**Background**
Makers of wind-turbine gearboxes and similar machines move finished units between assembly bays and test stands. Aisles are narrow, and no crane serves the whole route. They need a heavy-load omnidirectional transfer cart: a low, flat platform that runs on the bare floor without rails or a trailing cable, travels lengthwise, sideways and diagonally, and turns on the spot.

**Goals**
- Carry 100 t, with the load's centre up to 300 mm off the middle of the deck.
- Accept the load on four blocks, each 200 by 200 mm and bearing a quarter of it. Any block may stand anywhere on the deck.
- Offer a clear deck of at least 5.2 by 3.7 m.
- Travel laden at 18 m/min or more, and climb 3 % ramps.
- Work for 4 hours on level floors between charges.
- Raise and lower the laden deck by at least 60 mm, and hold it when power fails.
- Stop for a person in its path, and be stoppable by hand from every corner.
- Clear the aisle after any single drive has failed.

**Constraints**
- Overall size no more than 7.0 by 4.7 m. The deck is never higher than 850 mm.
- The floor bears 15 t under any one wheel.
- While the cart travels, the wheels must share the load over bumps and dips of up to 30 mm.
- It works indoors, with dust, grit and wet patches on the floor.
- Energy store, controls and greasing points must be reachable with the cart standing on its wheels.
- Volume is 12 carts a year. This is a middle-priced product: buyers compare prices, but a stranded load costs them more.

## Design

**Fifteen tonnes a wheel**

I allow 20 t for the cart itself, so 120 t stands on the floor. Eight wheels would carry 15 t each with the load dead central, which leaves nothing for the 300 mm offset. Twelve carry 10 t. I pair them in six swivelling sets, three a side, 1,935 mm apart along the cart and 2,700 mm across it.

Six legs on an uneven floor don't share a load by themselves. Coil springs are simple, but to keep the load on a set within a quarter over 30 mm they may be no stiffer than 196 kN x 0.25 / 30 mm = 1.6 kN/mm. The deck would then sink 100 mm when 100 t is set down, and it still couldn't lift. So each set stands on a hydraulic cylinder. The two at one end are linked, and so are the other two on each side. That makes three support groups, each with an accumulator. A 300 mm offset is 30 t m. In the worst direction it adds 12.3 t to a group's 40 t, so its four wheels carry 13.1 t each.

A 160 mm bore has 20,100 mm², so 196 kN needs 98 bar and the offset load 128 bar, under a 200 bar relief valve. Stroke is 35 mm either way. At 12 l/min the six cylinders rise 1.7 mm/s and use 8.4 l of the 15 l tank over the full 70 mm.

**Rolling and steering**

Wheels with slanted rollers round the rim need no steering, but they would put up to 13 t on one or two narrow rollers. I prefer a plain polyurethane tyre, 500 mm across and 250 mm wide, that is steered.

With 2 % rolling resistance and a 3 % ramp, each wheel needs 0.05 x 1,177 kN x 0.25 m / 12 = 1,230 N m. A 3 kW motor of 9.55 N m through 235:1 gives about 1,900 N m after losses. At 3,000 rpm it makes 20 m/min. Motor and reducer lie mostly inside a hollow spindle, which keeps the set's sweep to a radius of 590 mm. The well walls are 632 mm from the axis. Two taper roller bearings on the spindle carry the wheel, and a splined output passes torque only. At 128 kN, 143 mm out from its joint, the spindle loads the worst of its twelve M16 screws with about 28 kN, well within their preload of some 80 kN in class 8.8.

I estimate that turning a laden set where it stands takes 8,700 N m. The two wheels driven against each other give 2 x 1,900 / 0.25 x 0.38 = 5,800 N m, which is too little. A steering gearmotor of 540 N m on an 18-tooth pinion round a 123-tooth slewing ring gives 3,550 N m after losses, also too little. Together they give 9,350 N m. Under the offset load they have to draw on their short-time ratings.

The cylinder stands rod up on the swivel axis, between the wheels. Its rod is 128 mm square and slides in a square guide cap, so it carries the steering torque and no torque link is needed. The wheels hang in a welded yoke on two 80 mm trunnion pins and rock 4 degrees either way, so both tyres press almost equally.

This stack sets the deck's height. With a set drawn up 35 mm and rocked, the tyre passes about 4 mm under the heads of the ring's outer screws. Ring, seat and deck plate follow, and the deck ends at 700 mm.

**A deck that may be loaded anywhere**

The frame is S355 plate, mostly 25.4 mm, under a deck of S690. For the girders I take the whole load near the middle, 300 mm to one side: 327 kN x 1.935 m x 0.71 = 450 kN m on one girder. A slanting offset adds 3 %. Blocks at the deck's ends bend it harder, the other way: (490 kN x 2.9 m - 327 kN x 1.935 m) x 0.71 = 560 kN m. With about 1 m of deck as its top flange it has 3,300 cm³, so it sees about 170 MPa.

A 245 kN block on the widest free span of the deck, 450 mm, gives about 307 MPa if I treat a 650 mm strip as simply supported. Its continuous edges lower that, but S355 yields at 345 MPa, a factor of 1.1 where 1.5 is usual. So the six deck plates are S690, with 690 / 307 = 2.2, though it is dearer to buy and weld. The hatches are harder. A plain 25.4 mm leaf would pass 600 MPa, so each has two ribs 120 mm deep. With 200 mm of leaf as its flange, one rib alone carries the block at 213 MPa. Over the swivels, cables leave no room for ribs. Those round covers see about 290 MPa, and they lie loose, with no continuous edges to lower it. That is too near the yield of S355, so they are quenched and tempered 42CrMo4.

At a dozen carts a year I buy no press tools. Plates are laser-cut, the 38 mm ones plasma-cut, and the 51 mm swivel plates sawn and milled. The deck is six plates, each within a 3 by 1.5 m table, welded from below with a filler that matches S690, and sealed on top. Milling ring seats in a finished 6 m frame would need a very large machine. I mill the seats as loose plates and level each ring on a 2 mm resin bed, which takes up the welding distortion. Rods, cylinders, pins and spindles are turned. Only the wheel core, at 144 a year, is worth a sand-casting pattern.

**Energy, leads and reach**

Rolling on the level takes 23.5 kN x 0.33 m/s = 7.9 kW at the wheels. With the losses in motors and reducers I plan for 10 kW from the battery. Six lithium iron phosphate modules of 12.8 V and 590 Ah hold 45.3 kWh. They ride in two trays behind end flaps, draw out 600 mm on rails, and connect through plugs that dock at the back, so no battery lead bends.

The controls, the hydraulic station and the 18 servo drives each sit under a flush hatch. Motor leads run in grooves over the slewing ring, loop inside its bore and drop through the swivel plate. Oil goes through a rotary union and down the rod. Grease nipples, union and stroke sensor are under the swivel covers.

Assembly starts with the deck upside down. Webs, beams and skirts are welded on, and the frame is turned and painted. Rings are bedded next, then cylinders with their swivel plates, then yokes with wheels, from below. Hydraulics and controls go in through the hatches. The price of this order is that a wheel set comes out only downward, with the frame jacked up more than 400 mm.

**What holds and what doesn't**

- 100 t, 300 mm off centre: the cylinders hold at 128 of 200 bar, and the girders' full sections at 170 MPa against a yield of 345. The cross beams, and the cable windows in both, are to be worked out and tested. Missed for the tyres: I count on about 10 t each, and the offset asks 13.1 t. A harder make of the same size has to be found, rated and tested for that; a wider one would take more torque to turn than the steering has. The model doesn't have the harder tyre yet, and it must be in before the cart is released.
- Floor load of 15 t: met at 13.1 t on a level floor, with the own mass still an estimate. Peaks over bumps are to be tested.
- Block anywhere: met by calculation for hatches, swivel covers and deck plates. The deck plates see a nominal 307 MPa against a yield of 690, the hatches 213 against 345 and the covers 290 against 650. The longest bars under the deck, 1,265 mm, see about 225 against 345 with 200 mm of deck as flange.
- Deck: met, 6.0 by 4.2 m against 5.2 by 3.7. Overall size: met, 6.35 of 7.0 m with the shelf open and 4.37 of 4.7 m over the scanners' hoods.
- Deck height: met, 735 of 850 mm fully raised.
- Speed and ramp: met, 20 m/min against 18, and 1,900 N m against 1,230. Turning a laden set where it stands is to be tested, since 9,350 N m against an estimated 8,700 is a thin margin. The offset load asks about 11,400, so how long the drives can give that has to be worked out, or a stronger gearmotor found.
- Four hours: to be tested. On paper the cart uses 40 of 45.3 kWh, which leaves little for a rougher floor or ageing cells. Steering, brakes, lifting and the 24 V supply have yet to be added, and may call for larger modules.
- Lift: met, 70 mm against 60. The valves shut without power; creep is to be tested.
- Bumps of 30 mm: the travel is there at middle height, with 35 mm. Sharing the load at full speed is missed on a steep bump: a set climbs a 30 mm step in 0.36 s, and if its linked neighbour drops as far meanwhile, 0.6 l of oil would pass the 6 mm hoses at about 60 m/s, where 6 is usual. Wider hoses with burst valves to suit, or a lower speed over bumps, must come first, and then the test. A fully raised or lowered deck has no travel left one way. So the controller must lock laden travel unless the stroke sensors show the mean of each support group within 35 - 30 = 5 mm of middle height; a single set strays further on a bump. That lock isn't in the model yet.
- Hand stops: met, one near each corner.
- Stopping for people: to be tested. Scanners on the two ends, half a metre up, would leave the sides to an operator and look over a person lying down. So a scanner with a 270-degree view hangs under a steel hood at each of two opposite corners. It looks out 20 mm outside both faces and about 150 mm above the floor, and guards an end and a side. For the side its safe range must be at least 6.0 + 0.4 = 6.4 m. Many scanners as small as the modelled one reach less, so one that does has to be found, and if it is larger, the hood must grow with it. The model doesn't have that scanner yet, and it must be in before the cart is released. If I allow 0.3 s until the brakes bite, the cart rolls 0.33 x 0.3 = 0.10 m, and 0.04 m more while it slows at 1.5 m/s². In a turn on the spot a corner runs 1.6 times as far, 0.22 m. The guarded strip is 0.4 m wide all round, so the cart needs an aisle of 4.2 + 2 x 0.4 = 5.0 m. Narrower aisles are missed: there the strip would have to follow the heading, and how the safety relay learns the heading has to be worked out. The model doesn't have that.
- Failed drive: to be tested. That set's brakes can be lifted and ten wheels still give 19 kN m against the 14.7 needed on a ramp, but the dead set may keep its heading. How the others steer to suit it has to be worked out.
- Access: met for batteries, controls and grease nipples, through hatches, covers and flaps. The open steering teeth could otherwise be greased only with the frame jacked up. So one more nipple under each swivel cover feeds a round brush between the steering pinion and the ring, which spreads the grease as the set turns. The model and its parts list give the brush 63 mm, as the teeth bend it back. It has to be ordered 75 mm across, so that the bristles reach 5 mm into the teeth.
- Dust and wet: to be tested, and so is the life of the motor leads, whose 7.5 mm cores bend as tightly as 3.5 diameters. Moving leads usually need more, so wider loops or cores rated for this must be found.
- Price: not costed.

design.py (build123d, millimetres) builds the pieces and their assembly, and ends with product, the parts list, where each made piece names the folder of its shop programs. Part 1 of 5:

FILE: design.py
"""Omnidirectional transfer cart, 100 t: a welded platform on six twin-wheel swivel sets with hydraulic suspension."""
import math
from itertools import combinations

from build123d import *


# ---------------------------------------------------------------- stock and fasteners
SLAB, THICK, PLATE, RIB, SKIN, TRAY, PANEL, SHEET, MESH, SHIM = 50.8, 38.1, 25.4, 15.88, 9.53, 6.35, 4.76, 3.04, 1.9, 0.91
BEND_R = {SKIN: 13, TRAY: 8, PANEL: 5, SHEET: 3}  # inside radius for each thickness
CLEAR = {3: 3.4, 4: 4.5, 5: 5.5, 6: 6.6, 8: 9, 10: 11, 12: 13.5, 16: 17.5, 20: 22}
PITCH = {3: 0.5, 4: 0.7, 5: 0.8, 6: 1, 8: 1.25, 10: 1.5, 12: 1.75, 16: 2, 20: 2.5}
CAP_HEAD = {3: (5.5, 2.5), 4: (7, 3), 5: (8.5, 4), 6: (10, 5), 8: (13, 6), 10: (16, 8), 12: (18, 10), 16: (24, 14), 20: (30, 17)}  # ISO 4762: head, key
TOOLING_D = 8  # holds a plate on the machine's table
LEAD_IN = 1  # chamfer at the mouth of a fit
BUTTON_HOLE = 22.3  # IEC 60947-5-1 panel hole

# ---------------------------------------------------------------- body
LENGTH, WIDTH, HEIGHT, CORNER_R = 6000, 4200, 700, 90
END, SIDE, UNDER = LENGTH / 2, WIDTH / 2, HEIGHT - PLATE
SIDE_RECESS, SIDE_LEDGE_Z, SIDE_FOOT_Z, SIDE_RISE_X, POST_X = 80, 360, 100, 2640, 2820
END_RECESS, END_LEDGE_Z, END_FOOT_Z = 50, 435, 145
SIDE_WEB, END_WEB = SIDE - SIDE_RECESS, END - END_RECESS  # outer faces of the recessed bands
SIDE_IN, END_IN, END_SKIRT_Z = SIDE_WEB - PLATE, END_WEB - PLATE, END_LEDGE_Z - RIB
ARC_X, ARC_Y = END - CORNER_R, SIDE - CORNER_R
POST_FOOT_Z = SIDE_FOOT_Z + (END_FOOT_Z - SIDE_FOOT_Z) * (POST_X - SIDE_RISE_X) / (ARC_X - SIDE_RISE_X)
SIDE_RIB_X, SIDE_LASH_D, SIDE_LASH_OUT, SIDE_LASH_Z = (845, 1530), 28, 48, (445, 595)
END_RIB_Y, MID_RIB_Y, END_LASH_D, END_LASH_Z = 1350, -80, 22, (500, 620)
GRILLE_X, GRILLE_W, GRILLE_Z, SLOT_H, SLOT_ROW, SLOT_PITCH, SLOT_BAR, SLOT_SHIFT = 1930, 510, 136, 46, 64, 95, 19, 18
COVER_AT, COVER_D, COVER_GAP, COVER_LAP, KEY_SLOT = (-230, -1820), 260, 4, 28, (70, 26)
SWIVEL_COVER_D, SWIVEL_COVER_GAP = 430, 2  # a flush cover over each swivel
HATCH_Y, HATCH_W, HATCH_L, HATCH_LAP = 1550, 590, 840, 25  # flush hatches over the controls, the hydraulics and the servo drives
LEAF_RIB_L, LEAF_RIB_H, LEAF_RIB_END, LEAF_RIB_FLAT, LEAF_RIB_Y = 516, 120, 40, 160, 130  # either rib of a leaf bears a block with a quarter of the load
LIFT_THREAD, LIFT_PLUG_L, LEAF_LIFT_X, COVER_LIFT_X = 10, 16, 220, 160  # threads for lifting eyes, shut by set screws
SEAM_Y, SEAM_ROOT, SEAM_ANGLE = 745, 3, 60  # the deck's butt welds: a V from below, and a sealing run from above that is ground flush

# ---------------------------------------------------------------- fittings on the ends
FLAP_HALF, FLAP_GAP, FLAP_OPEN = 680, 3, 150
HINGE_PITCH, HINGE_W, HINGE_R, HINGE_LEAF, HINGE_Z = 384, 54, 6, 3, 418
LATCH_Y, LATCH_Z, LATCH_T, KNOB_AT = 470, 192, 3, (157, 177)
LATCH_SCREW, LATCH_WAY, CAM_SIZE, CAM_GAP, CAM_SLOT, CAM_PLAY = 58, (96, 22), (44, 14, 3), 1.5, (10, 80), 0.5  # the cam turns into a slot of the battery shelf
ARCH_Y, ARCH_Z, ARCH_W, ARCH_H, ARCH_RIM, MESH_D, MESH_PITCH = -910, 152, 172, 190, 20, 8, 13
ARCH_EYE = ARCH_H - ARCH_W / 2
ARCH_SCREWS = [(s * (ARCH_W - ARCH_RIM) / 2, z) for s in (-1, 1) for z in (ARCH_RIM, ARCH_EYE + 10)]
SCANNER_X, SCANNER_Z, SCANNER_W, SCANNER_D, SCANNER_BASE, SCANNER_H = 118, 216, 104, 76, 36, 96  # hangs at a corner, X from the centre of its arc, and looks along both faces
SCANNER_THREAD, SCANNER_WAY_D, SCANNER_WAY_Z = 14, 20, SCANNER_Z - SCANNER_BASE / 2
SCANNER_SCREWS = [(SCANNER_D / 2, s * 40) for s in (-1, 1)]
HOOD_W, HOOD_D, HOOD_R = 126, 200, 30
HOOD_OUT = (HOOD_D + HOOD_W / 2 - 2 * HOOD_R) / math.sqrt(2) + HOOD_R - CORNER_R  # its reach beyond both faces
CHAIN_AT, CHAIN_WIRE, CHAIN_LINK, CHAIN_W, CHAIN_LINKS, CHAIN_FOOT = (-360, 655), 4, 34, 17, 4, 24
HOOK_REACH, HOOK_SPREAD, HOOK_GAP, HOOK_LIP = 200, 80, 10, 20  # from the welded link to the hook's throats; the open flap's edge is 175 away
STRAP_AT = (2940, 190)
SHELF_Y, SHELF_W, SHELF_L, BRACKET_R, BRACKET_Z, BRACKET_W, BRACKET_PITCH = 1866, 248, 270, 12, 402, 20, 200
BRACE_PIN, BRACE_L, BRACE_SLOPE, BRACE_R, BRACE_T = (100, 3), 120, 35, 7, 8

# ---------------------------------------------------------------- fittings on the sides
POCKET_X, POCKET_Z, POCKET_W, POCKET_H, POCKET_D = 2695, 570, 166, 90, 66
SOCKET_BOX_X, SOCKET_BOX_Z, SOCKET_BOX_W, SOCKET_BOX_H, SOCKET_BOX_D = -25, 572, 170, 180, 78
SOCKET_UP, SOCKET_BACK, SOCKET_THREAD, SOCKET_HOLE, LOCK_AT, STUD_HOLE = 52, 42, 25, 25.5, (62, 0), 12.5
DISPLAY_X, DISPLAY_Z, DISPLAY_W, DISPLAY_H, DISPLAY_RIM = 240, 497, 86, 170, 24
DISPLAY_SCREWS = [(sx * (DISPLAY_W + DISPLAY_RIM) / 2, sz * (DISPLAY_H + DISPLAY_RIM) / 2) for sx in (-1, 1) for sz in (-1, 1)]
DISPLAY_STUDS = [(0, s * (DISPLAY_H / 2 - 12)) for s in (-1, 1)]
SWITCH_X, SWITCH_PANEL, BUTTON_Z, ISOLATOR_Z = 1345, (1255, 1510, 368, 664), (520, 600), 420
SWITCH_SCREWS = [(x, z) for x in (SWITCH_PANEL[0] + 14, SWITCH_PANEL[1] - 14) for z in (SWITCH_PANEL[2] + 18, SWITCH_PANEL[3] - 18)]

# ---------------------------------------------------------------- frame under the deck
SET_X, SET_Y, WELL = 1935, 1350, 645  # three swivel axes a side; from an axis to the middle of its well's walls
WELL_IN, CROSS_IN, CROSS_OUT, GIRDER_Y = WELL - PLATE / 2, SET_X - WELL, SET_X + WELL, SET_Y - WELL
WEB_Z, FLANGE_LAP, WEB_NOSE = SIDE_FOOT_Z + PLATE, 40, 90
BAY_X, BAY = SET_X / 2, CROSS_IN - WELL - PLATE  # the bays between the wells
GRID_H, GRID_Y = 200, (230, 1090, 1550)
LANE_Y, LANE_W, LANE_Z, LANE_H, LANE_R, GATE_W = 450, 300, 295, 140, 25, 520  # cable windows along the cart, and across its girders
DUCT_L, DUCT_W, DUCT_H, DUCT_FOOT, TIE_SLOT, TIE_GRID = 2600, 200, 23, 24, (20, 6), (300, 50, 9, 4)  # cable trays, with slots for ties
POWER_Z, SIGNAL_Z, FEED_Z, MOTOR_Z, HOSE_Z, HOSE_D, HOSE_BEND = 332, 354, 374, 400, 421, 13, 90  # layers where the runs cross in the trays; hose 2SC DN6
MOTOR_LANE, FEED_LANE, LEAD_LANE, PUMP_LANE, RAMP_L = 354, 400, 514, 540, 220  # their places across a tray, and the length of a change of layer
CLIP_X, CLIP_EAR, CLIP_W, CLIP_T = (1670, 2270), 24, 20, 2  # clips of the battery leads
SWITCH_WAY_Y, SWITCH_WAY, END_WAY, ROUND_WAY_D, HAND_HOLE = 1780, (220, 130), (165, 480), 80, (420, 220)
WELL_WAY_W, WELL_WAY_H, WELL_WAY_Z = 240, 60, 602
CARRIER_L = 700

# ---------------------------------------------------------------- swivel
SEAT_Z, SEAT_RECESS, SEAT_EYE, SEAT_TOOLING, BED_T = UNDER - THICK, 6, 380, 500, 2  # the ring lies on a bed of resin, which takes up what welding does to the seat
DUCT_GROOVE_W, DUCT_GROOVE_H, SEAT_WINDOW = 54, 26, (150, 505, 590)  # two grooves under the deck take the leads over the sweep of pinion and lug to a window: width, from, to
LEAD_D, LEAD_CORE_D, LEAD_BEND = 18, 7.5, 75  # a motor's lead is a bundle of four highly flexible cores
SET_LEADS = {"inner wheel": (LEAD_D, 46, 78), "outer wheel": (LEAD_D, -57, -86), "steering": (LEAD_D, -31, 0), "sensors": (7, 65, 106)}  # diameter, x in the grooves, x at the set's drives
HOSE_X = 25
SEAT_WELD_D, SEAT_WELDS = 60, [(380, 110), (-380, 110), (380, -110), (-380, -110), (190, 345), (-190, 345), (0, -385)]  # slot welds tie the seat to the deck round the ring
RING_OD, RING_RACE, RING_ID, RING_H, RING_STEP = 602, 500, 398, 70, 10  # slewing ring 011.30.500
RING_PCD_OUT, RING_PCD_IN, RING_BOLTS, RING_HOLE, RING_PLAY, SEAT_PLAY = 566, 434, 20, 18, 0.1, 1.5
RING_TOP, DUCT_GROOVE_X = SEAT_Z + SEAT_RECESS - BED_T, RING_PCD_OUT / 2 * math.sin(math.pi / RING_BOLTS)
RING_FOOT = RING_TOP - RING_H - RING_STEP
MODULE, RING_TEETH, RING_SHIFT, PINION_TEETH, BACKLASH = 5, 123, 0.5, 18, 0.3
PINION_X, PINION_Z, PINION_W, PINION_BORE, PINION_KEY, PINION_KEY_TO = MODULE * ((RING_TEETH + PINION_TEETH) / 2 + RING_SHIFT), RING_TOP - RING_H, 48, 40, 12, 23.3  # two DIN 6885 keys 12 x 8
SWIVEL_D, SWIVEL_PILOT_H, SWIVEL_RANGE, HEAD_WAY_D, HEAD_WAY_H = 474, 2, 135, 598, 6  # the lobes pass under the heads of the ring's outer screws
SWIVEL_TOP, SWIVEL_RELIEF = RING_FOOT + SWIVEL_PILOT_H, RING_RACE + 4
SWIVEL_Z = SWIVEL_TOP - SLAB
DRIVE_LOBE, SENSOR_LOBE, LOBE_R = (450, 190), (490, 220), 30  # reach, width
STEERING_SIDE, STEERING_PILOT, STEERING_PCD, STEERING_TAP = 142, 130, 165, 22  # flange of a size 142 planetary gearhead
ENCODER_PILOT, ENCODER_PILOT_H, ENCODER_PCD, ENCODER_SHAFT, ENCODER_SHAFT_L = 36, 10, 48, 10, 20  # 58 mm clamping flange
ENCODER_POCKET, ENCODER_GEAR_W, ENCODER_HUB, ENCODER_HUB_H = 62, 15, 30, 12
LUG_X, LUG_W, LUG_H, STOP_L, STOP_W, PROXIMITY_Y, PROXIMITY_D, PROXIMITY_GAP = 450, 50, 56, 70, 56, 80, 18, 4
CABLE_EYES, CABLE_EYE_D, UNION_EYE_D, SWIVEL_TOOLING, STROKE_SENSOR_AT = (95, 140), 32, 42, 150, (-128, -45)
GREASE_POINTS, GREASE_LINE_D = ((140, 80), (50, 160), (140, -80)), 4  # nipples under the cover for two flats of the guide and a trunnion; as many lie opposite
GEAR_NIPPLE_AT, BRUSH_AT, BRUSH_D, BRUSH_STUD = (150, -40), (337, -80), 63, 8  # one more feeds a brush that touches both the pinion's teeth and the ring's

# ---------------------------------------------------------------- suspension and rocker
STROKE, BORE, PISTON_D, PISTON_H, PISTON_Z = 35, 160, 159.4, 176, 213
DISH_D, DISH_H = 146, 2  # oil gets under the piston when it rests on the barrel's floor
ROD_AF, ROD_D, ROD_SINK, ROD_SCREW, ROD_TAP, ROD_PORT, ROD_WAY, ROD_WAY_L, ROD_CORNER_R, ROD_PLAY = 128, 156, 16, (40, 44), 40, 20, 25, 185, 20, 0.1
ROD_L = SWIVEL_Z + ROD_SINK - PISTON_Z
SEAL_GROOVE, STRIP_GROOVES = (43, 10, 145), ((8, 25, 157), (143, 25, 157))  # start, width, root
BARREL_Z, BARREL_H, BARREL_D, BARREL_FOOT_H, BARREL_X, BARREL_Y = 160, 270, 317.5, 90, 145, 115
BARREL_TOP, BARREL_MOUTH_D, BARREL_LEAD, BARREL_LEAD_ANGLE = BARREL_Z + BARREL_H, 174, 8, 15
GUIDE_D, GUIDE_H, GUIDE_FLANGE, GUIDE_BOSS_D, GUIDE_PCD, GUIDE_SCREWS, GUIDE_TAP = 226, 38, 25, 176, 198, 12, 24
GUIDE_GREASE_Z, WIPER_T, WIPER_GRIP = 12, 4, 1
GUIDE_SPIGOT, FLOOR_SPIGOT = BARREL_TOP - (PISTON_Z + PISTON_H + STROKE), PISTON_Z - STROKE - BARREL_Z
FLOOR_RING_ID, FLOOR_GROOVE_D = 155, 155.2
PIVOT_Z, PIN_D, PIN_IN, PIN_FLANGE_D, PIN_FLANGE_H, PIN_PCD, ROCK = 315, 80, 103, 150, 18, 120, 4
NIPPLE_D, NIPPLE_THREAD, NIPPLE_WELL_D, NIPPLE_WELL_H = 10, 10, 24, 16  # DIN 71412 nipple M10 x 1
GREASE_DEPTH, GREASE_Z, GREASE_D, GREASE_GROOVE_W, GREASE_GROOVE_D = 68, -64, 5, 5, 77
BUSH_D, BUSH_L, BUSH_SEAT, BUSH_FLANGE_D, BUSH_FLANGE_H = 95, 42, 45, 114, 2.8
YOKE_X, YOKE_Y, YOKE_FOOT, YOKE_TOP, CHEEK_HALF, CHEEK_TOOLING = 150, 205, 100, 400, 248, (60, 170)  # the welded yoke swings within 482 about its axle
CHEEK_NOTCH, CHEEK_EYE_D = (95, 195, 345), 70  # ways of the motor cables
ROCK_STOP_L, ROCK_STOP_REACH = 120, 84
ROCK_STOP_TOP = PIVOT_Z + ((YOKE_Y - ROCK_STOP_REACH) * math.cos(math.radians(ROCK)) - BARREL_Y) / math.sin(math.radians(ROCK))

# ---------------------------------------------------------------- wheel, measured outward from the swivel axis
WHEEL_D, WHEEL_W, TRACK, CORE_D, CORE_WAIST = 500, 250, 760, 410, 300  # press-on tyre 500/250-410
AXLE_Z, WHEEL_IN, WHEEL_OUT = WHEEL_D / 2, (TRACK - WHEEL_W) / 2, (TRACK + WHEEL_W) / 2
BEARING_ID, BEARING_OD, BEARING_W, CUP_W, BEARING_IN, BEARING_OUT = 240, 320, 51, 39, 275, 490  # taper roller bearing 32948
CONE_FIT, CUP_FIT, TYRE_FIT = BEARING_ID - 0.03, BEARING_OD - 0.07, CORE_D - 0.09  # g6 on the standing spindle, P7 in the turning core; the tyre's band is ordered 0.4 tight
SPINDLE_SINK, SPINDLE_LAND, SPINDLE_PLAY, SPINDLE_BORE, SPINDLE_PCD, SPINDLE_SCREWS, SPINDLE_TAP = 6, 260, 0.1, 177.8, 216, 12, 32
SPINDLE_IN, SPINDLE_END = YOKE_Y + THICK - SPINDLE_SINK, BEARING_OUT + SHIM
LIP_SEAL_W, MOTOR_FACE, MOTOR_L, BRAKE_L, MOTOR_ENCODER_L, MOTOR_SHAFT, RATIO = 16, 390, 175, 30, 50, 22, 235
FLANGE_SIDE, FLANGE_PILOT, FLANGE_PCD = 130, 110, 145  # IEC 130 servo flange
PLUG_THREAD, PLUG_GRIP, PLUG_D, PLUG_L, PLUG_AT = 40, 14, 50, 100, (58, 160, 230)  # M40 hybrid plug; its mouth on a wheel motor
REDUCER_D, REDUCER_FLANGE_D, REDUCER_FLANGE_H, REDUCER_PCD, REDUCER_SCREWS, REDUCER_SEAT, CARRIER_FACE, CARRIER_D = 190, 262, 20, 215, 8, 106, 538, 140
SPLINES, SPLINE_BORE, SPLINE_D, SPLINE_W, SPLINE_L, SPLINE_FLOAT = 10, 82, 92, 12, 30, 3  # ISO 14 spline 10 x 82 x 92; it passes torque only, and the wheel's bearings take the rest
CAP_D, CAP_FLANGE_H, CAP_PCD, CAP_SCREWS, CAP_SPIGOT, CAP_CUP_D, CAP_ROOM_D, CAP_FLOOR, HUB_TAP = 390, 16, 360, 8, 13, 310, 284, 24, 25
CAP_BOSS_D, END_SEAL_D, END_SEAL_H = 140, 100, 10
DOWEL_D, DOWEL_L, DOWEL_IN, DOWEL_ANGLE, SPRING_PIN_WALL, SPRING_PIN_SLIT = 12, 32, 18, 22.5, 2.5, 1.5
O_RING_ID, O_RING_CORD, O_GROOVE_AT, O_GROOVE_W, O_GROOVE_D = 315, 3, 4.5, 4.15, 315.2

# ---------------------------------------------------------------- power and controls
CELL_W, CELL_D, CELL_H, CELL_PITCH, CELL_X, CELL_EAR, POST_Y, POST_H = 380, 320, 210, 420, -14, 18, 135, 14
HANDLE_X, HANDLE_SIZE = 90, (25, 130, 28)
CELL_SCREWS = [(s * 100, s * (CELL_W + CELL_EAR) / 2) for s in (-1, 1)]
RAIL_L, RAIL_H, RAIL_T, RAIL_Z, RAIL_Y, PAD_L = 600, 76, 26, 205, GIRDER_Y - PLATE / 2 - RIB, 380  # three-part drawer rail; drawn out, the modules stand clear of the open flap
RAIL_STROKE, RAIL_X, RAIL_WAY = RAIL_L / 2, (PAD_L - RAIL_L) / 2, 6  # stroke of each stage; the rail's middle from the tray's; room round its tail in the cross beam
RAIL_SCREWS, TRAY_SCREW_X = [(x, y) for x in (-150, 110) for y in (-18, 18)], (-150, 0, 150)
TRAY_FLOAT, SHOULDER_D, SHOULDER_L = 6, 10, 20  # one side of the tray slides on shoulder screws, and so takes up the welded frame's error either way
TRAY_X, TRAY_W, TRAY_D, TRAY_LIP, TRAY_Z = 2788, 2 * (RAIL_Y - RAIL_T) - TRAY_FLOAT, 384, 85, END_FOOT_Z + SKIN + 3
TRAY_GRIPS, TRAY_GRIP = [(-250, 48), (250, 48)], (120, 35)
POST_Z = TRAY_Z + TRAY + CELL_H + POST_H
LEAD_D, LEAD_Y, LEAD_Z, LUG_REACH = 26, CELL_PITCH + POST_Y, POST_Z + 4, 55  # battery cable 185 mm2
BOOT_H, BOOT_WALL = 20, 2.5  # covers of the terminals, above the posts' tops
DOCK_Y, DOCK_Z, DOCK_X, DOCK_POST, DOCK_NOSE = 530, 388, TRAY_X - TRAY_D / 2 + TRAY, (90, 20), 32  # two plugs on the tray's back dock in the frame, so that no lead moves: post's width, and its rise over the plug's axis
DOCK_PLUG, DOCK_SOCKET, DOCK_FLANGE, DOCK_EARS = (34, 82), (50, 97), 6, (33, 42)  # diameter and length of each; screws of plug and socket
SERVO_W, SERVO_L, SERVO_H, SERVO_EAR, SERVO_FOOT, SERVO_PITCH, SERVO_Y = 70, 220, 150, 10, 8, 86, 133  # two rows of nine under a hatch, a row for each side
SERVO_GROUPS = {-SET_X: -3, 0: 3, SET_X: 0}  # for a wheel set's x, the place in the row of the middle one of its three drives
JUNCTION_Z, JUNCTION_SIZE, HORN_Z, HORN_EAR = END_WAY[1], (160, 80, 60), ARCH_Z + ARCH_H / 2, 68
BOX_L, BOX_W, PILLAR_H, MOUNT_H, MOUNT_AT, LID_RIM, LID_PLAY = 480, 680, 240, 30, (215, 305), 22, 16
GASKET_W, GASKET_T, GASKET_SQUEEZE, LID_SEAL, VENT_X = 10, 6, 2, (8.7, 14, 1), -120  # the pillars set the gasket's squeeze
BOX_Z, BOX_H = WEB_Z + MOUNT_H, SHEET + TRAY + PILLAR_H - GASKET_T + GASKET_SQUEEZE
BOX_FLOOR, PLATE_EDGE = BOX_Z + SHEET + TRAY, 10
LID_Z = BOX_FLOOR + PILLAR_H
ENTRY_SIZE, ENTRY_Z, ENTRY_R, GLAND_T, GROMMET_WALL, EAR = (440, 68), 344, 10, 14, 4, 10
ANTENNA_AT, ANTENNA_WAY_X, ANTENNA_WAY_D = (1100, 560), 10, 20
FEED_WAYS = (-38, -186, -114, 156, 192, 0)  # feed of each wheel set: x at the box's front
POWER_WAYS = {"plus": (120, LEAD_D), "charge plus": (60, 12), "charge minus": (35, 12), "minus": (-76, LEAD_D), "pump": (-150, 22)}  # x at the box's front, diameter
SIGNAL_WAYS = {"right junction": (174, 10), "far bus": (132, 12), "near bus": (108, 12), "buttons": (90, 6), "display": (70, 6), "key": (50, 5), "pilot": (30, 5), "left junction": (-76, 10), "valves": (-150, 12)}
FEED_D = 26
UNITS = {  # in the control box: x, y, length, width, height
    "Bus block": (0, -215, 420, 90, 60), "Minus contactor": (-96, -10, 70, 60, 70), "Charge contactor": (22, -10, 90, 60, 70), "Plus contactor": (140, -10, 70, 60, 70),
    "Converter": (-135, 95, 110, 90, 55), "Fuse holder": (22, 95, 110, 80, 75), "Safety relay": (165, 95, 70, 100, 100), "Terminal strip": (0, 180, 420, 45, 50),
    "PLC": (-120, 260, 110, 90, 75), "Receiver": (10, 260, 60, 80, 45), "Release relay": (0, -110, 110, 60, 45)}
BOARD_PLUGS = {"supply": (-48, -30), "inputs": (17, -30), "outputs": (10, 30)}
BOARD_AT, BOARD_L, BOARD_W, BOARD_T, BOARD_HOLES, SPACER_H = (130, 255), 130, 80, 1.6, (60, 35), 10
PUMP_AT, PUMP_FEET, VALVE_AT, VALVE_SIZE, VALVE_FEET, ACCUMULATOR_PITCH = (-25, 125), (110, 115), (20, -140), (440, 110, 90), 205, 140  # along the bay, and across it

UP = (Align.CENTER, Align.CENTER, Align.MIN)
DOWN = (Align.CENTER, Align.CENTER, Align.MAX)


# ================================================================ sketches and features that pieces share
def ring_of(pcd, count, start=0):
    return [(pcd / 2 * math.cos(math.radians(start + k * 360 / count)), pcd / 2 * math.sin(math.radians(start + k * 360 / count))) for k in range(count)]


def corners(x, y):
    return [(x, y), (-x, y), (-x, -y), (x, -y)]


def span(x0, x1, y0, y1, r=0):
    """A rectangle between limits."""
    with BuildSketch(mode=Mode.PRIVATE) as s:
        with Locations(((x0 + x1) / 2, (y0 + y1) / 2)):
            RectangleRounded(abs(x1 - x0), abs(y1 - y0), r) if r else Rectangle(abs(x1 - x0), abs(y1 - y0))
    return s.sketch


def outline(points, rounds=None, plane=Plane.XY):
    """A polygon; rounds maps the number of a corner to its radius."""
    with BuildSketch(plane, mode=Mode.PRIVATE) as s:
        Polygon(*points, align=None)
        for k, r in (rounds or {}).items():
            fillet(s.vertices().sort_by_distance((*points[k], 0))[0], r)
    return s.sketch


def lathe_section(points):
    """Half a section, as (diameter, z), to be revolved about Z."""
    return outline([(d / 2, z) for d, z in points], plane=Plane.XZ)


def channel(width, height, t, plane):
    """The section of a sheet bent up at both edges, outside sizes."""
    w, r = width / 2, BEND_R[t]
    return outline([(-w, height), (-w, 0), (w, 0), (w, height), (w - t, height), (w - t, t), (t - w, t), (t - w, height)], {1: r + t, 2: r + t, 5: r, 6: r}, plane)


def channel_end(width, height, t):
    """The plate that shuts a channel's end, welded in all round."""
    w, r = width / 2 - t, BEND_R[t]
    return outline([(-w, height), (-w, t), (w, t), (w, height)], {1: r, 2: r})


def arch(inset=0):
    r = ARCH_W / 2 - inset
    with BuildSketch(mode=Mode.PRIVATE) as s:
        with BuildLine():
            Polyline((-r, ARCH_EYE), (-r, inset), (r, inset), (r, ARCH_EYE))
            ThreePointArc((r, ARCH_EYE), (0, ARCH_EYE + r), (-r, ARCH_EYE))
        make_face()
    return s.sketch


def gear(teeth, shift=0):
    """Involute spur teeth of 20 degrees, the first on +X."""
    pitch, alpha = MODULE * teeth / 2, math.radians(20)
    base, tip, root = pitch * math.cos(alpha), pitch + (1 + 0.8 * shift) * MODULE, pitch - (1.25 - shift) * MODULE
    involute = lambda r: math.tan(a := math.acos(min(base / r, 1))) - a
    half = lambda r: ((math.pi + 4 * shift * math.tan(alpha)) * MODULE - BACKLASH) / 4 / pitch + involute(pitch) - involute(r)
    polar = lambda r, a: (r * math.cos(a), r * math.sin(a))
    start, blend = max(base, root), 0.48 * MODULE * (base > root)  # a pinion's flanks run out into the hob's round
    foot = half(start) + blend / root
    radii = [start + (tip - start) * f for f in (0, 0.12, 0.3, 0.6, 1)]
    with BuildSketch(mode=Mode.PRIVATE) as s:
        edges = []
        for k in range(teeth):
            a, step = 2 * math.pi * k / teeth, 2 * math.pi / teeth
            for side in (-1, 1):
                edges.append(Edge.make_spline([Vector(*polar(r, a + side * half(r))) for r in radii]))
                if blend:
                    edges.append(Edge.make_line(polar(root + blend, a + side * half(start)), polar(start, a + side * half(start))))
                    edges.append(Edge.make_three_point_arc(polar(root + blend, a + side * half(start)), polar(root + 0.3 * blend, a + side * (half(start) + 0.3 * blend / root)), polar(root, a + side * foot)))
            edges.append(Edge.make_three_point_arc(polar(tip, a - half(tip)), polar(tip, a), polar(tip, a + half(tip))))
            edges.append(Edge.make_three_point_arc(polar(root, a + foot), polar(root, a + step / 2), polar(root, a + step - foot)))
        add(Face(Wire(edges)))
    return s.sketch


def discs(points, d):
    return Sketch([Face(Wire.make_circle(d / 2, Plane.XY.shift_origin((x, y, 0)))) for x, y in points])


def slots(points, length, width):
    with BuildSketch(mode=Mode.PRIVATE) as s:
        with Locations(*points):
            SlotOverall(length, width)
    return s.sketch


def opening(length, width, r=0, more=0):
    """A round, an oval or a rectangle with round corners, grown by more."""
    length, width = length + more, width + more
    return span(-length / 2, length / 2, -width / 2, width / 2, r + more / 2) if r else slots([(0, 0)], length, width) if length > width else discs([(0, 0)], width)


def splines(root, tip, width):
    """The corners of straight-sided teeth that rise from within the root circle."""
    turn = lambda x, y, a: (x * math.cos(a) - y * math.sin(a), x * math.sin(a) + y * math.cos(a))
    foot = root / 2 - 3
    return [turn(x, y, 2 * math.pi * k / SPLINES) for k in range(SPLINES) for x, y in ((foot, -width / 2), (tip / 2, -width / 2), (tip / 2, width / 2), (foot, width / 2))]


def tapped_depth(d, thread):
    """Depth of the tap drill's full diameter for a blind thread."""
    return thread + 3 * PITCH[d]


def drilled_hole(d, deep):
    """A blind hole with its drill point, mouth at the origin, running down."""
    with BuildPart(mode=Mode.PRIVATE) as p:
        revolve(lathe_section([(0, 0), (d, 0), (d, -deep), (0, -deep - 0.3 * d)]), Axis.Z)
    return p.part


def blind_thread(d, thread):
    with BuildPart(mode=Mode.PRIVATE) as p:
        add(drilled_hole(d - PITCH[d], tapped_depth(d, thread)))
        Cylinder(d / 2, thread, align=DOWN)
    return p.part


def cut_plate(thickness, shape, *openings):
    """A flat plate about its middle plane."""
    with BuildSketch(mode=Mode.PRIVATE) as s:
        add(shape)
        for opening in openings:
            add(opening, mode=Mode.SUBTRACT)
    with BuildPart(mode=Mode.PRIVATE) as p:
        extrude(s.sketch, amount=thickness / 2, both=True)
    return p.part


def pan(length, width, depth, t, drop=0):
    """A sheet with four sides bent up and relieved corners, outside sizes; the two ends are lower by drop."""
    edge = BEND_R[t] + t + t / 2
    with BuildPart(mode=Mode.PRIVATE) as p:
        extrude(channel(length, depth - drop, t, Plane.XZ), amount=width / 2 - edge, both=True)
        extrude(channel(width, depth, t, Plane.YZ), amount=length / 2 - edge, both=True)
    return p.part


# ================================================================ deck and frame; upright plates have their height as Y
def deck_quarter(sx, sy):
    """An outer plate as cut, about the deck's middle."""
    with BuildSketch(mode=Mode.PRIVATE) as s:
        add(outline([(0, sy * SEAM_Y), (sx * END, sy * SEAM_Y), (sx * END, sy * SIDE), (0, sy * SIDE)], {2: CORNER_R}))  # deck in six butt-welded plates
        add(discs([(x, sy * SET_Y) for x in (0, sx * SET_X)], SWIVEL_COVER_D + 2 * SWIVEL_COVER_GAP), mode=Mode.SUBTRACT)
        if sy > 0:
            add(Pos(sx * BAY_X, HATCH_Y) * opening(HATCH_W, HATCH_L, 10 + COVER_GAP), mode=Mode.SUBTRACT)
        elif sx < 0:
            add(discs([COVER_AT], COVER_D + 2 * COVER_GAP), mode=Mode.SUBTRACT)
    return s.sketch


def deck_half(sx):
    """A middle plate as cut."""
    with BuildSketch(mode=Mode.PRIVATE) as s:
        add(span(0, sx * END, -SEAM_Y, SEAM_Y))
        if sx > 0:
            add(Pos(SET_X, 0) * opening(HATCH_L, HATCH_W, 10 + COVER_GAP), mode=Mode.SUBTRACT)
    return s.sketch


def deck_plate(blank):
    """Bevelled along the seams."""
    root, half = PLATE / 2 - SEAM_ROOT, PLATE * math.tan(math.radians(SEAM_ANGLE / 2))
    with BuildPart(mode=Mode.PRIVATE) as p:
        extrude(blank, amount=PLATE / 2, both=True)
        for plane, u in ((Plane.XZ, 0), (Plane.YZ, -SEAM_Y), (Plane.YZ, SEAM_Y)):
            extrude(outline([(u, root), (u - half, root - PLATE), (u + half, root - PLATE)], plane=plane), amount=LENGTH, both=True, mode=Mode.SUBTRACT)
    return p.part


def make_deck_corner():
    with BuildPart() as p:
        add(deck_plate(deck_quarter(1, -1)))
    return p.part


def make_deck_hatch_plate():
    with BuildPart() as p:
        add(deck_plate(deck_quarter(-1, -1)))
    return p.part


def make_deck_bay_plate():
    with BuildPart() as p:
        add(deck_plate(deck_quarter(1, 1)))
    return p.part


def make_deck_pump_plate():
    with BuildPart() as p:
        add(mirror(make_deck_bay_plate(), Plane.YZ, mode=Mode.PRIVATE))
    return p.part


def make_deck_middle():
    with BuildPart() as p:
        add(deck_plate(deck_half(-1)))
    return p.part


def make_deck_servo_plate():
    with BuildPart() as p:
        add(deck_plate(deck_half(1)))
    return p.part


def make_deck_cover():
    with BuildPart() as p:
        add(cut_plate(PLATE, discs([(0, 0)], COVER_D), slots([(0, 0)], *KEY_SLOT)))  # slot for the lifting key
    return p.part


LEAF_L = (HATCH_L - 3 * COVER_GAP) / 2
LEAF_LIFTS, COVER_LIFTS = ring_of(2 * LEAF_LIFT_X, 2), ring_of(2 * COVER_LIFT_X, 2)


def make_swivel_cover():
    """Lies on the seat. The cables leave no room for ribs, so it is cut from quenched and tempered plate."""
    with BuildPart() as p:
        Cylinder(SWIVEL_COVER_D / 2, PLATE)
        with Locations(*COVER_LIFTS):
            Hole(LIFT_THREAD / 2)
    return p.part


def make_hatch_leaf():
    with BuildPart() as p:
        extrude(opening(HATCH_W - 2 * COVER_GAP, LEAF_L, 10), amount=PLATE / 2, both=True)
        with Locations(*LEAF_LIFTS):
            Hole(LIFT_THREAD / 2)
    return p.part


def make_leaf_rib():
    half = [(LEAF_RIB_FLAT / 2, -LEAF_RIB_H), (LEAF_RIB_L / 2, -LEAF_RIB_END), (LEAF_RIB_L / 2, 0)]
    with BuildPart() as p:
        extrude(outline(half + [(-x, y) for x, y in half[::-1]]), amount=PLATE / 2, both=True)
    return p.part


def make_hatch_frame():
    with BuildPart() as p:
        add(cut_plate(PLATE, span(-BAY / 2, BAY / 2, GRID_Y[1] + PLATE / 2 - HATCH_Y, SIDE_IN - HATCH_Y), opening(HATCH_W - 2 * HATCH_LAP, HATCH_L - 2 * HATCH_LAP, 10)))
    return p.part


def lanes():
    return [span(s * LANE_Y - LANE_W / 2, s * LANE_Y + LANE_W / 2, LANE_Z, LANE_Z + LANE_H, LANE_R) for s in (-1, 1)]


def cross_outline():
    return outline([(-SIDE_IN, UNDER), (-SIDE_IN, WEB_Z + WEB_NOSE), (WEB_NOSE - SIDE_IN, WEB_Z), (SIDE_IN - WEB_NOSE, WEB_Z), (SIDE_IN, WEB_Z + WEB_NOSE), (SIDE_IN, UNDER)])


def make_inner_cross_beam():
    with BuildPart() as p:
        add(cut_plate(PLATE, cross_outline(), *lanes(), slots([(s * SWITCH_WAY_Y, ISOLATOR_Z) for s in (-1, 1)], *SWITCH_WAY)))
    return p.part


HORN_SCREWS = [(ARCH_Y + s * HORN_EAR, HORN_Z) for s in (-1, 1)]
JUNCTION_SCREWS = [(0, JUNCTION_Z + s * (JUNCTION_SIZE[1] / 2 + EAR)) for s in (-1, 1)]


def make_outer_cross_beam():
    with BuildPart() as p:
        add(cut_plate(PLATE, cross_outline(), *lanes(), discs([(s * END_WAY[0], END_WAY[1]) for s in (-1, 1)], ROUND_WAY_D),
                      *[Pos(s * (RAIL_Y - RAIL_T / 2), RAIL_Z) * opening(RAIL_T, RAIL_H, 4, 2 * RAIL_WAY) for s in (-1, 1)]))
        with Locations(*HORN_SCREWS, *JUNCTION_SCREWS):
            Hole(6 / 2)
    return p.part


def make_girder_web():
    with BuildPart() as p:
        add(cut_plate(PLATE, span(-BAY / 2, BAY / 2, WEB_Z, UNDER), Pos(0, LANE_Z + LANE_H / 2) * opening(GATE_W, LANE_H, LANE_R)))
    return p.part


def make_well_web():
    with BuildPart() as p:
        add(cut_plate(PLATE, span(-WELL_IN, WELL_IN, WEB_Z, UNDER), slots([(0, WELL_WAY_Z)], WELL_WAY_W, WELL_WAY_H)))
    return p.part


TAIL_RAIL_SCREWS = [(TRAY_X + x, RAIL_Z + z) for x, z in RAIL_SCREWS]


def make_tail_web():
    root, nose = CROSS_OUT + PLATE / 2, END - SKIN
    with BuildPart() as p:
        add(cut_plate(PLATE, outline([(root, END_FOOT_Z), (nose, END_FOOT_Z), (nose, END_SKIRT_Z), (END_IN, END_SKIRT_Z), (END_IN, UNDER), (root, UNDER)]), discs([(POCKET_X, POCKET_Z)], ROUND_WAY_D)))
        with Locations(STRAP_AT):
            Hole(8 / 2)  # earthing point
        with Locations(*TAIL_RAIL_SCREWS):
            Hole(CLEAR[8] / 2)
    return p.part


def make_girder_flange():
    half = CROSS_IN + FLANGE_LAP
    with BuildPart() as p:
        extrude(span(-half, half, GIRDER_Y - FLANGE_LAP, GIRDER_Y + FLANGE_LAP), amount=PLATE / 2, both=True)
    return p.part


def make_belly_plate():
    half = GIRDER_Y - FLANGE_LAP
    with BuildPart() as p:
        add(cut_plate(PLATE, span(WELL - FLANGE_LAP, CROSS_IN + FLANGE_LAP, -half, half), slots([(BAY_X, s * LANE_Y) for s in (-1, 1)], *HAND_HOLE)))
    return p.part


def make_short_grid_bar():
    with BuildPart() as p:
        extrude(span(-BAY / 2, BAY / 2, UNDER - GRID_H, UNDER), amount=PLATE / 2, both=True)
    return p.part


def make_long_grid_bar():
    with BuildPart() as p:
        extrude(span(-WELL_IN, WELL_IN, UNDER - GRID_H, UNDER), amount=PLATE / 2, both=True)
    return p.part


def tie_slots():
    return slots([(p.position.X, p.position.Y) for p in GridLocations(*TIE_GRID).local_locations], *TIE_SLOT)


CLIP_SCREWS = [(DUCT_L / 2 - x, s * (LEAD_LANE + CLIP_EAR - LANE_Y)) for x in CLIP_X for s in (-1, 1)]


def make_cable_tray():
    """A hat section, its top on Z = 0; it stands on its feet."""
    w, r = DUCT_W / 2, BEND_R[SHEET]
    half = [(w, 0), (w, DUCT_H - SHEET), (w + DUCT_FOOT, DUCT_H - SHEET), (w + DUCT_FOOT, DUCT_H), (w - SHEET, DUCT_H), (w - SHEET, SHEET)]
    rounds = {0: r + SHEET, 1: r, 4: r + SHEET, 5: r}
    with BuildPart() as p:
        extrude(outline(half + [(-y, z) for y, z in half[::-1]], rounds | {11 - k: radius for k, radius in rounds.items()}, Plane.YZ), amount=DUCT_L / 2, both=True)
        extrude(tie_slots(), amount=SHEET, mode=Mode.SUBTRACT)
        extrude(discs(CLIP_SCREWS, 5), amount=SHEET, mode=Mode.SUBTRACT)
    return p.part


OUTER_RING_SCREWS = ring_of(RING_PCD_OUT, RING_BOLTS, 90)
INNER_RING_SCREWS = ring_of(RING_PCD_IN, RING_BOLTS, 180 / RING_BOLTS)


def seat_blank():
    """The seat as cut. The large hole lies under the deck cover in one well, and is a slot weld in the others."""
    width, near, far = SEAT_WINDOW
    with BuildSketch(mode=Mode.PRIVATE) as s:
        add(span(-WELL_IN, WELL_IN, SET_Y - SIDE_IN, WELL_IN))
        Circle(SEAT_EYE / 2, mode=Mode.SUBTRACT)
        add(span(-width / 2, width / 2, near, far, 20), mode=Mode.SUBTRACT)
        add(discs(SEAT_WELDS, SEAT_WELD_D), mode=Mode.SUBTRACT)
        add(discs([(COVER_AT[0], COVER_AT[1] + SET_Y)], COVER_D - 2 * COVER_LAP), mode=Mode.SUBTRACT)
    return s.sketch


def make_seat():
    with BuildPart() as p:
        extrude(seat_blank(), amount=THICK)
        Cylinder((RING_OD + SEAT_PLAY) / 2, SEAT_RECESS, align=UP, mode=Mode.SUBTRACT)  # pilot of the slewing ring, and dam for its bed
        for x in (-DUCT_GROOVE_X, DUCT_GROOVE_X):
            extrude(Plane.XY.offset(THICK) * span(x - DUCT_GROOVE_W / 2, x + DUCT_GROOVE_W / 2, 0, sum(SEAT_WINDOW[1:]) / 2), amount=-DUCT_GROOVE_H, mode=Mode.SUBTRACT)
        with Locations(*OUTER_RING_SCREWS):
            Hole(16 / 2)
        with Locations(*corners(SEAT_TOOLING, SEAT_TOOLING)):
            Hole(TOOLING_D / 2)
    return p.part


def make_swivel_stop():
    with BuildPart() as p:
        extrude(span(-STOP_W / 2, STOP_W / 2, -STOP_L / 2, STOP_L / 2), amount=THICK / 2, both=True)
    return p.part


# ================================================================ sides, ends and corners
def side_web_blank():
    return span(-SIDE_RIB_X[1], SIDE_RIB_X[1], SIDE_LEDGE_Z, UNDER)


FAR_WEB_THREAD = (-ANTENNA_AT[0], ANTENNA_AT[1])


def make_far_side_web():
    with BuildPart() as p:
        extrude(side_web_blank(), amount=PLATE / 2, both=True)
        with Locations(FAR_WEB_THREAD):  # the antenna stands outside the steel, in the lee of the deck's lip
            Hole(12 / 2)
    return p.part


NEAR_WEB_SCREWS = [(DISPLAY_X + x, DISPLAY_Z + z) for x, z in DISPLAY_SCREWS] + SWITCH_SCREWS


def make_near_side_web():
    with BuildPart() as p:
        extrude(side_web_blank(), amount=PLATE / 2, both=True)
        with BuildSketch():  # windows behind the socket box, the display and the switches
            with Locations((SOCKET_BOX_X, SOCKET_BOX_Z)):
                RectangleRounded(SOCKET_BOX_W - 20, SOCKET_BOX_H - 20, 15)
            with Locations((DISPLAY_X, DISPLAY_Z)):
                RectangleRounded(DISPLAY_W - 10, DISPLAY_H, 15)
            add(span(SWITCH_X - 40, SWITCH_X + 40, ISOLATOR_Z - 38, BUTTON_Z[1] + 30, 10))
        extrude(amount=PLATE, both=True, mode=Mode.SUBTRACT)
        with Locations(*NEAR_WEB_SCREWS):
            Hole(5 / 2)
    return p.part


def make_corner_side_web():
    with BuildPart() as p:
        add(cut_plate(PLATE, span(SIDE_RIB_X[1], END_WEB, SIDE_LEDGE_Z, UNDER), span(POCKET_X - POCKET_W / 2 - 0.5, POCKET_X + POCKET_W / 2 + 0.5, POCKET_Z - POCKET_H / 2, POCKET_Z + POCKET_H / 2 + 1, 4)))
    return p.part


def make_end_web():
    with BuildPart() as p:
        extrude(span(-SIDE_IN, SIDE_IN, END_LEDGE_Z, UNDER), amount=PLATE / 2, both=True)
    return p.part


def make_end_ledge():
    with BuildPart() as p:
        extrude(span(END_IN, END, -SIDE_IN, SIDE_IN), amount=RIB / 2, both=True)
    return p.part


def grille():
    """Three rows of six slots that lean toward the middle of the cart."""
    with BuildSketch(mode=Mode.PRIVATE) as row:
        add(span(-GRILLE_W / 2, GRILLE_W / 2, 0, SLOT_H))
        with Locations(*[(k * SLOT_PITCH - SLOT_SHIFT, 0) for k in range(-2, 3)]):
            Polygon(((SLOT_H - SLOT_BAR) / 2, 0), ((SLOT_H + SLOT_BAR) / 2, 0), ((SLOT_BAR - SLOT_H) / 2, SLOT_H), (-(SLOT_H + SLOT_BAR) / 2, SLOT_H), align=None, mode=Mode.SUBTRACT)
    with BuildSketch(mode=Mode.PRIVATE) as s:
        with Locations(*[(GRILLE_X, GRILLE_Z + k * SLOT_ROW) for k in range(3)]):
            add(row.sketch)
    return s.sketch


LEDGE_W = SIDE - SIDE_IN


def skirt_rise():
    return outline([(SIDE_RISE_X, SIDE_FOOT_Z), (POST_X, SIDE_FOOT_Z), (POST_X, POST_FOOT_Z)])


def make_right_side_skirt():
    r, top = BEND_R[SKIN], SIDE_LEDGE_Z
    with BuildPart() as p:
        extrude(outline([(0, SIDE_FOOT_Z), (SKIN, SIDE_FOOT_Z), (SKIN, top - SKIN), (LEDGE_W, top - SKIN), (LEDGE_W, top), (0, top)], {2: r, 5: r + SKIN}, Plane.YZ), amount=POST_X, dir=(1, 0, 0))
        with BuildSketch(Plane.XZ):
            add(grille())
            add(skirt_rise())
        extrude(amount=SKIN, dir=(0, 1, 0), mode=Mode.SUBTRACT)
    return p.part


def make_left_side_skirt():
    with BuildPart() as p:
        add(mirror(make_right_side_skirt(), Plane.YZ, mode=Mode.PRIVATE))
    return p.part


def make_right_corner_plate():
    """About the centre of the corner's arc."""
    r, side, end = CORNER_R, POST_X - ARC_X, ARC_Y - SIDE_IN
    with BuildPart() as p:
        extrude(outline([(side, -r), (r, -r), (r, end), (r - SKIN, end), (r - SKIN, SKIN - r), (side, SKIN - r)], {1: r, 4: r - SKIN}, Plane.XY.offset(END_FOOT_Z)), amount=UNDER - END_FOOT_Z, dir=(0, 0, 1))
        extrude(outline([(side, END_FOOT_Z), (side, POST_FOOT_Z), (0, END_FOOT_Z)], plane=Plane.XZ.offset(r)), amount=SKIN, dir=(0, 1, 0))
    return p.part


def make_left_corner_plate():
    with BuildPart() as p:
        add(mirror(make_right_corner_plate(), Plane.YZ, mode=Mode.PRIVATE))
        with Locations(Rot(0, 0, 225) * Location((CORNER_R, 0, SCANNER_WAY_Z), (0, 90, 0))):  # way of the scanner's cable
            Cylinder(SCANNER_WAY_D / 2, 4 * SKIN, mode=Mode.SUBTRACT)
    return p.part


def make_side_rib():
    with BuildPart() as p:
        add(cut_plate(RIB, span(0, SIDE_RECESS, SIDE_LEDGE_Z, UNDER), discs([(SIDE_LASH_OUT, z) for z in SIDE_LASH_Z], SIDE_LASH_D)))
    return p.part


def make_middle_rib():
    with BuildPart() as p:
        extrude(span(0, END_RECESS, END_LEDGE_Z, UNDER), amount=RIB / 2, both=True)
    return p.part


def make_end_rib():
    with BuildPart() as p:
        add(make_middle_rib())
        with Locations(*[(END_RECESS / 2, z) for z in END_LASH_Z]):
            Hole(END_LASH_D / 2)
    return p.part


def make_side_closer():
    with BuildPart() as p:
        extrude(span(0, SIDE_RECESS - SKIN, SIDE_LEDGE_Z - SKIN - BEND_R[SKIN], UNDER), amount=SKIN / 2, both=True)
    return p.part


def make_end_closer():
    with BuildPart() as p:
        extrude(span(0, END_RECESS - SKIN, END_SKIRT_Z, UNDER), amount=SKIN / 2, both=True)
    return p.part


def make_end_skirt():
    with BuildPart() as p:
        extrude(span(FLAP_HALF, SIDE_IN, END_FOOT_Z, END_SKIRT_Z), amount=SKIN / 2, both=True)
    return p.part


HORN_SKIRT_SCREWS = [(y - ARCH_Y, ARCH_Z + z) for y, z in ARCH_SCREWS]


def make_horn_skirt():
    with BuildPart() as p:
        add(make_end_skirt())
        with BuildSketch():
            with Locations((-ARCH_Y, ARCH_Z)):
                add(arch(ARCH_RIM))
        extrude(amount=SKIN, both=True, mode=Mode.SUBTRACT)
        with Locations(*HORN_SKIRT_SCREWS):
            Hole(5 / 2)
    return p.part


def make_horn_grille():
    r = ARCH_W / 2 - ARCH_RIM - MESH_D / 2
    grid = [((i + j % 2 / 2) * MESH_PITCH, ARCH_RIM + MESH_D + j * MESH_PITCH * math.sin(math.radians(60))) for i in range(-6, 6) for j in range(14)]
    with BuildPart() as p:
        add(cut_plate(MESH, arch(), discs([(x, y) for x, y in grid if math.hypot(x, max(y - ARCH_EYE, 0)) < r], MESH_D), discs(ARCH_SCREWS, CLEAR[5])))
    return p.part


LATCHES_AT = [(s * LATCH_Y, LATCH_Z) for s in (-1, 1)]
LATCH_SCREWS = [(y + s * LATCH_SCREW, z) for y, z in LATCHES_AT for s in (-1, 1)]


def make_battery_flap():
    with BuildPart() as p:
        add(cut_plate(PANEL, span(FLAP_GAP - FLAP_HALF, FLAP_HALF - FLAP_GAP, END_FOOT_Z, END_SKIRT_Z - FLAP_GAP), slots(LATCHES_AT, *LATCH_WAY), discs([KNOB_AT], CLEAR[6])))
        with Locations(*LATCH_SCREWS):
            Hole(4 / 2)
    return p.part


HOOD_SCREWS = [(SCANNER_X + x, y) for x, y in SCANNER_SCREWS]


def make_scanner_hood():
    """About the centre of the corner's arc; the scanner hangs from it."""
    root, w = CORNER_R / 2, HOOD_W / 2
    with BuildPart() as p:
        add(cut_plate(SKIN, outline([(root, -w), (HOOD_D, -w), (HOOD_D, w), (root, w)], {1: HOOD_R, 2: HOOD_R}), discs([(0, 0)], 2 * CORNER_R), discs(HOOD_SCREWS, CLEAR[6])))
    return p.part


def make_folding_shelf():
    with BuildPart() as p:
        extrude(outline([(0, -SHELF_W / 2), (SHELF_L, -SHELF_W / 2), (SHELF_L, SHELF_W / 2), (0, SHELF_W / 2)], {1: 10, 2: 10}), amount=PANEL / 2, both=True)
    return p.part


def make_stop_pocket():
    with BuildPart() as p:
        add(pan(POCKET_W, POCKET_H, POCKET_D, SHEET))
        Hole(BUTTON_HOLE / 2)
    return p.part

def make_socket_box():
    """Its front on Z = 0, its rim toward the web."""
    with BuildPart() as p:
        extrude(channel(SOCKET_BOX_W, SOCKET_BOX_D, PANEL, Plane.XZ), amount=SOCKET_BOX_H / 2, both=True)
        with BuildSketch(Plane.YZ.offset(-SOCKET_BOX_W / 2)):
            add(discs([(s * SOCKET_UP, SOCKET_BACK) for s in (-1, 1)], SOCKET_HOLE))
        extrude(amount=PANEL, mode=Mode.SUBTRACT)
        with Locations(LOCK_AT):
            Hole(STUD_HOLE / 2)
    return p.part


def make_socket_box_end():
    with BuildPart() as p:
        extrude(channel_end(SOCKET_BOX_W, SOCKET_BOX_D, PANEL), amount=PANEL / 2, both=True)
    return p.part


def make_display_panel():
    w, h = DISPLAY_W / 2 + DISPLAY_RIM, DISPLAY_H / 2 + DISPLAY_RIM
    with BuildPart() as p:
        add(cut_plate(SHEET, span(-w, w, -h, h, 4), discs(DISPLAY_SCREWS, CLEAR[5]), discs(DISPLAY_STUDS, CLEAR[5]), discs([(0, 0)], 30)))
    return p.part


def make_switch_panel():
    with BuildPart() as p:
        add(cut_plate(SHEET, span(*SWITCH_PANEL, 4), discs(SWITCH_SCREWS, CLEAR[5]), discs([(SWITCH_X, z) for z in (*BUTTON_Z, ISOLATOR_Z)], BUTTON_HOLE)))
    return p.part


# ================================================================ wheel set
FLANGE_SCREWS = ring_of(FLANGE_PCD, 4, 45)
GEARHEAD_SCREWS = ring_of(STEERING_PCD, 4, 45)
STEERING_SCREWS = [(PINION_X + x, y) for x, y in GEARHEAD_SCREWS]
ROD_SCREWS = corners(ROD_SCREW[0], ROD_SCREW[0]) + ring_of(2 * ROD_SCREW[1], 4)
ENCODER_SCREWS = [(x - PINION_X, y) for x, y in ring_of(ENCODER_PCD, 3, 180)]
PROXIMITY_AT = [(-LUG_X, s * PROXIMITY_Y) for s in (-1, 1)]
SWIVEL_TOOLING_AT = ring_of(2 * SWIVEL_TOOLING, 4)
NIPPLES_AT = [(s * x, s * y) for s in (1, -1) for x, y in GREASE_POINTS] + [GEAR_NIPPLE_AT]


def swivel_blank():
    with BuildSketch(mode=Mode.PRIVATE) as s:
        Circle(SWIVEL_D / 2)
        add(span(0, DRIVE_LOBE[0], -DRIVE_LOBE[1] / 2, DRIVE_LOBE[1] / 2, LOBE_R))
        add(span(-SENSOR_LOBE[0], 0, -SENSOR_LOBE[1] / 2, SENSOR_LOBE[1] / 2, LOBE_R))
        fillet([v for v in s.vertices() if abs(math.hypot(v.X, v.Y) - SWIVEL_D / 2) < 0.01 and abs(v.Y) > 1], LOBE_R)
    return s.sketch


def make_swivel_plate():
    with BuildPart() as p:
        extrude(swivel_blank(), amount=SLAB)
        with BuildSketch(Plane.XY.offset(SLAB)):  # seat and pilot of the slewing ring's inner race
            Circle(SWIVEL_RELIEF / 2)
            Circle((RING_ID - RING_PLAY) / 2, mode=Mode.SUBTRACT)
        extrude(amount=-SWIVEL_PILOT_H, mode=Mode.SUBTRACT)
        with BuildSketch(Plane.XY.offset(SLAB)):
            Circle(HEAD_WAY_D / 2)
            Circle(SWIVEL_RELIEF / 2, mode=Mode.SUBTRACT)
        extrude(amount=-HEAD_WAY_H, mode=Mode.SUBTRACT)
        with BuildSketch():  # socket of the square rod
            RectangleRounded(ROD_AF + ROD_PLAY, ROD_AF + ROD_PLAY, ROD_CORNER_R)
        extrude(amount=ROD_SINK, mode=Mode.SUBTRACT)
        chamfer(p.faces().sort_by(Axis.Z)[0].inner_wires().edges(), LEAD_IN)
        with Locations((-PINION_X, 0)):
            Cylinder(ENCODER_POCKET / 2, SLAB - ENCODER_PILOT_H, align=UP, mode=Mode.SUBTRACT)
        with Locations(*[Location((x, y, 0), (180, 0, 0)) for x, y in STEERING_SCREWS]):
            add(blind_thread(10, STEERING_TAP), mode=Mode.SUBTRACT)
        with Locations(*[(x, y, SLAB) for x, y in (*NIPPLES_AT, BRUSH_AT)]):
            Hole((NIPPLE_D - 1) / 2)
            Cylinder(NIPPLE_D / 2, NIPPLE_THREAD, align=DOWN, mode=Mode.SUBTRACT)
        for points, d in ((INNER_RING_SCREWS, CLEAR[16]), (ROD_SCREWS, CLEAR[20]), ([(0, 0)], UNION_EYE_D), (corners(*CABLE_EYES), CABLE_EYE_D), (SWIVEL_TOOLING_AT, TOOLING_D),
                          ([(PINION_X, 0)], STEERING_PILOT), ([(-PINION_X, 0)], ENCODER_PILOT), (ENCODER_SCREWS, CLEAR[4]), (PROXIMITY_AT + [STROKE_SENSOR_AT], PROXIMITY_D)):
            with Locations(*points):
                Hole(d / 2)
    return p.part


def make_swivel_lug():
    with BuildPart() as p:
        extrude(span(-LUG_W / 2, LUG_W / 2, 0, LUG_H), amount=PLATE / 2, both=True)
    return p.part


ROD_PORT_THREAD, FINE_PITCH = 20, 1.5


def make_piston_rod():
    top = ROD_L
    with BuildPart() as p:
        revolve(lathe_section([(ROD_WAY, DISH_H), (DISH_D, DISH_H), (DISH_D, 0), (PISTON_D - 4, 0), (PISTON_D, 2), (PISTON_D, PISTON_H - 1), (PISTON_D - 2, PISTON_H), (ROD_D, PISTON_H), (ROD_D, top - 1), (ROD_D - 2, top),
                               (ROD_PORT, top), (ROD_PORT, top - ROD_PORT_THREAD), (ROD_PORT - FINE_PITCH, top - ROD_PORT_THREAD),
                               (ROD_PORT - FINE_PITCH, ROD_WAY_L + 0.3 * (ROD_WAY - ROD_PORT + FINE_PITCH)), (ROD_WAY, ROD_WAY_L)]), Axis.Z)
        for start, width, root in (SEAL_GROOVE, *STRIP_GROOVES):
            revolve(lathe_section([(root, start), (BORE, start), (BORE, start + width), (root, start + width)]), Axis.Z, mode=Mode.SUBTRACT)
        with BuildSketch(Plane.XY.offset(PISTON_H)):  # four flats carry the steering torque
            Circle(BORE / 2)
            Rectangle(ROD_AF, ROD_AF, mode=Mode.SUBTRACT)
        extrude(amount=top, mode=Mode.SUBTRACT)
        with Locations(*[(x, y, top) for x, y in ROD_SCREWS]):
            add(blind_thread(20, ROD_TAP), mode=Mode.SUBTRACT)
    return p.part


GUIDE_SCREWS_AT, GUIDE_DOWELS_AT = ring_of(GUIDE_PCD, GUIDE_SCREWS, 180 / GUIDE_SCREWS), ring_of(GUIDE_PCD, 2, 60)
DOWEL_HOLE, CAP_DOWEL_D = DOWEL_IN + 4, DOWEL_D + 0.03
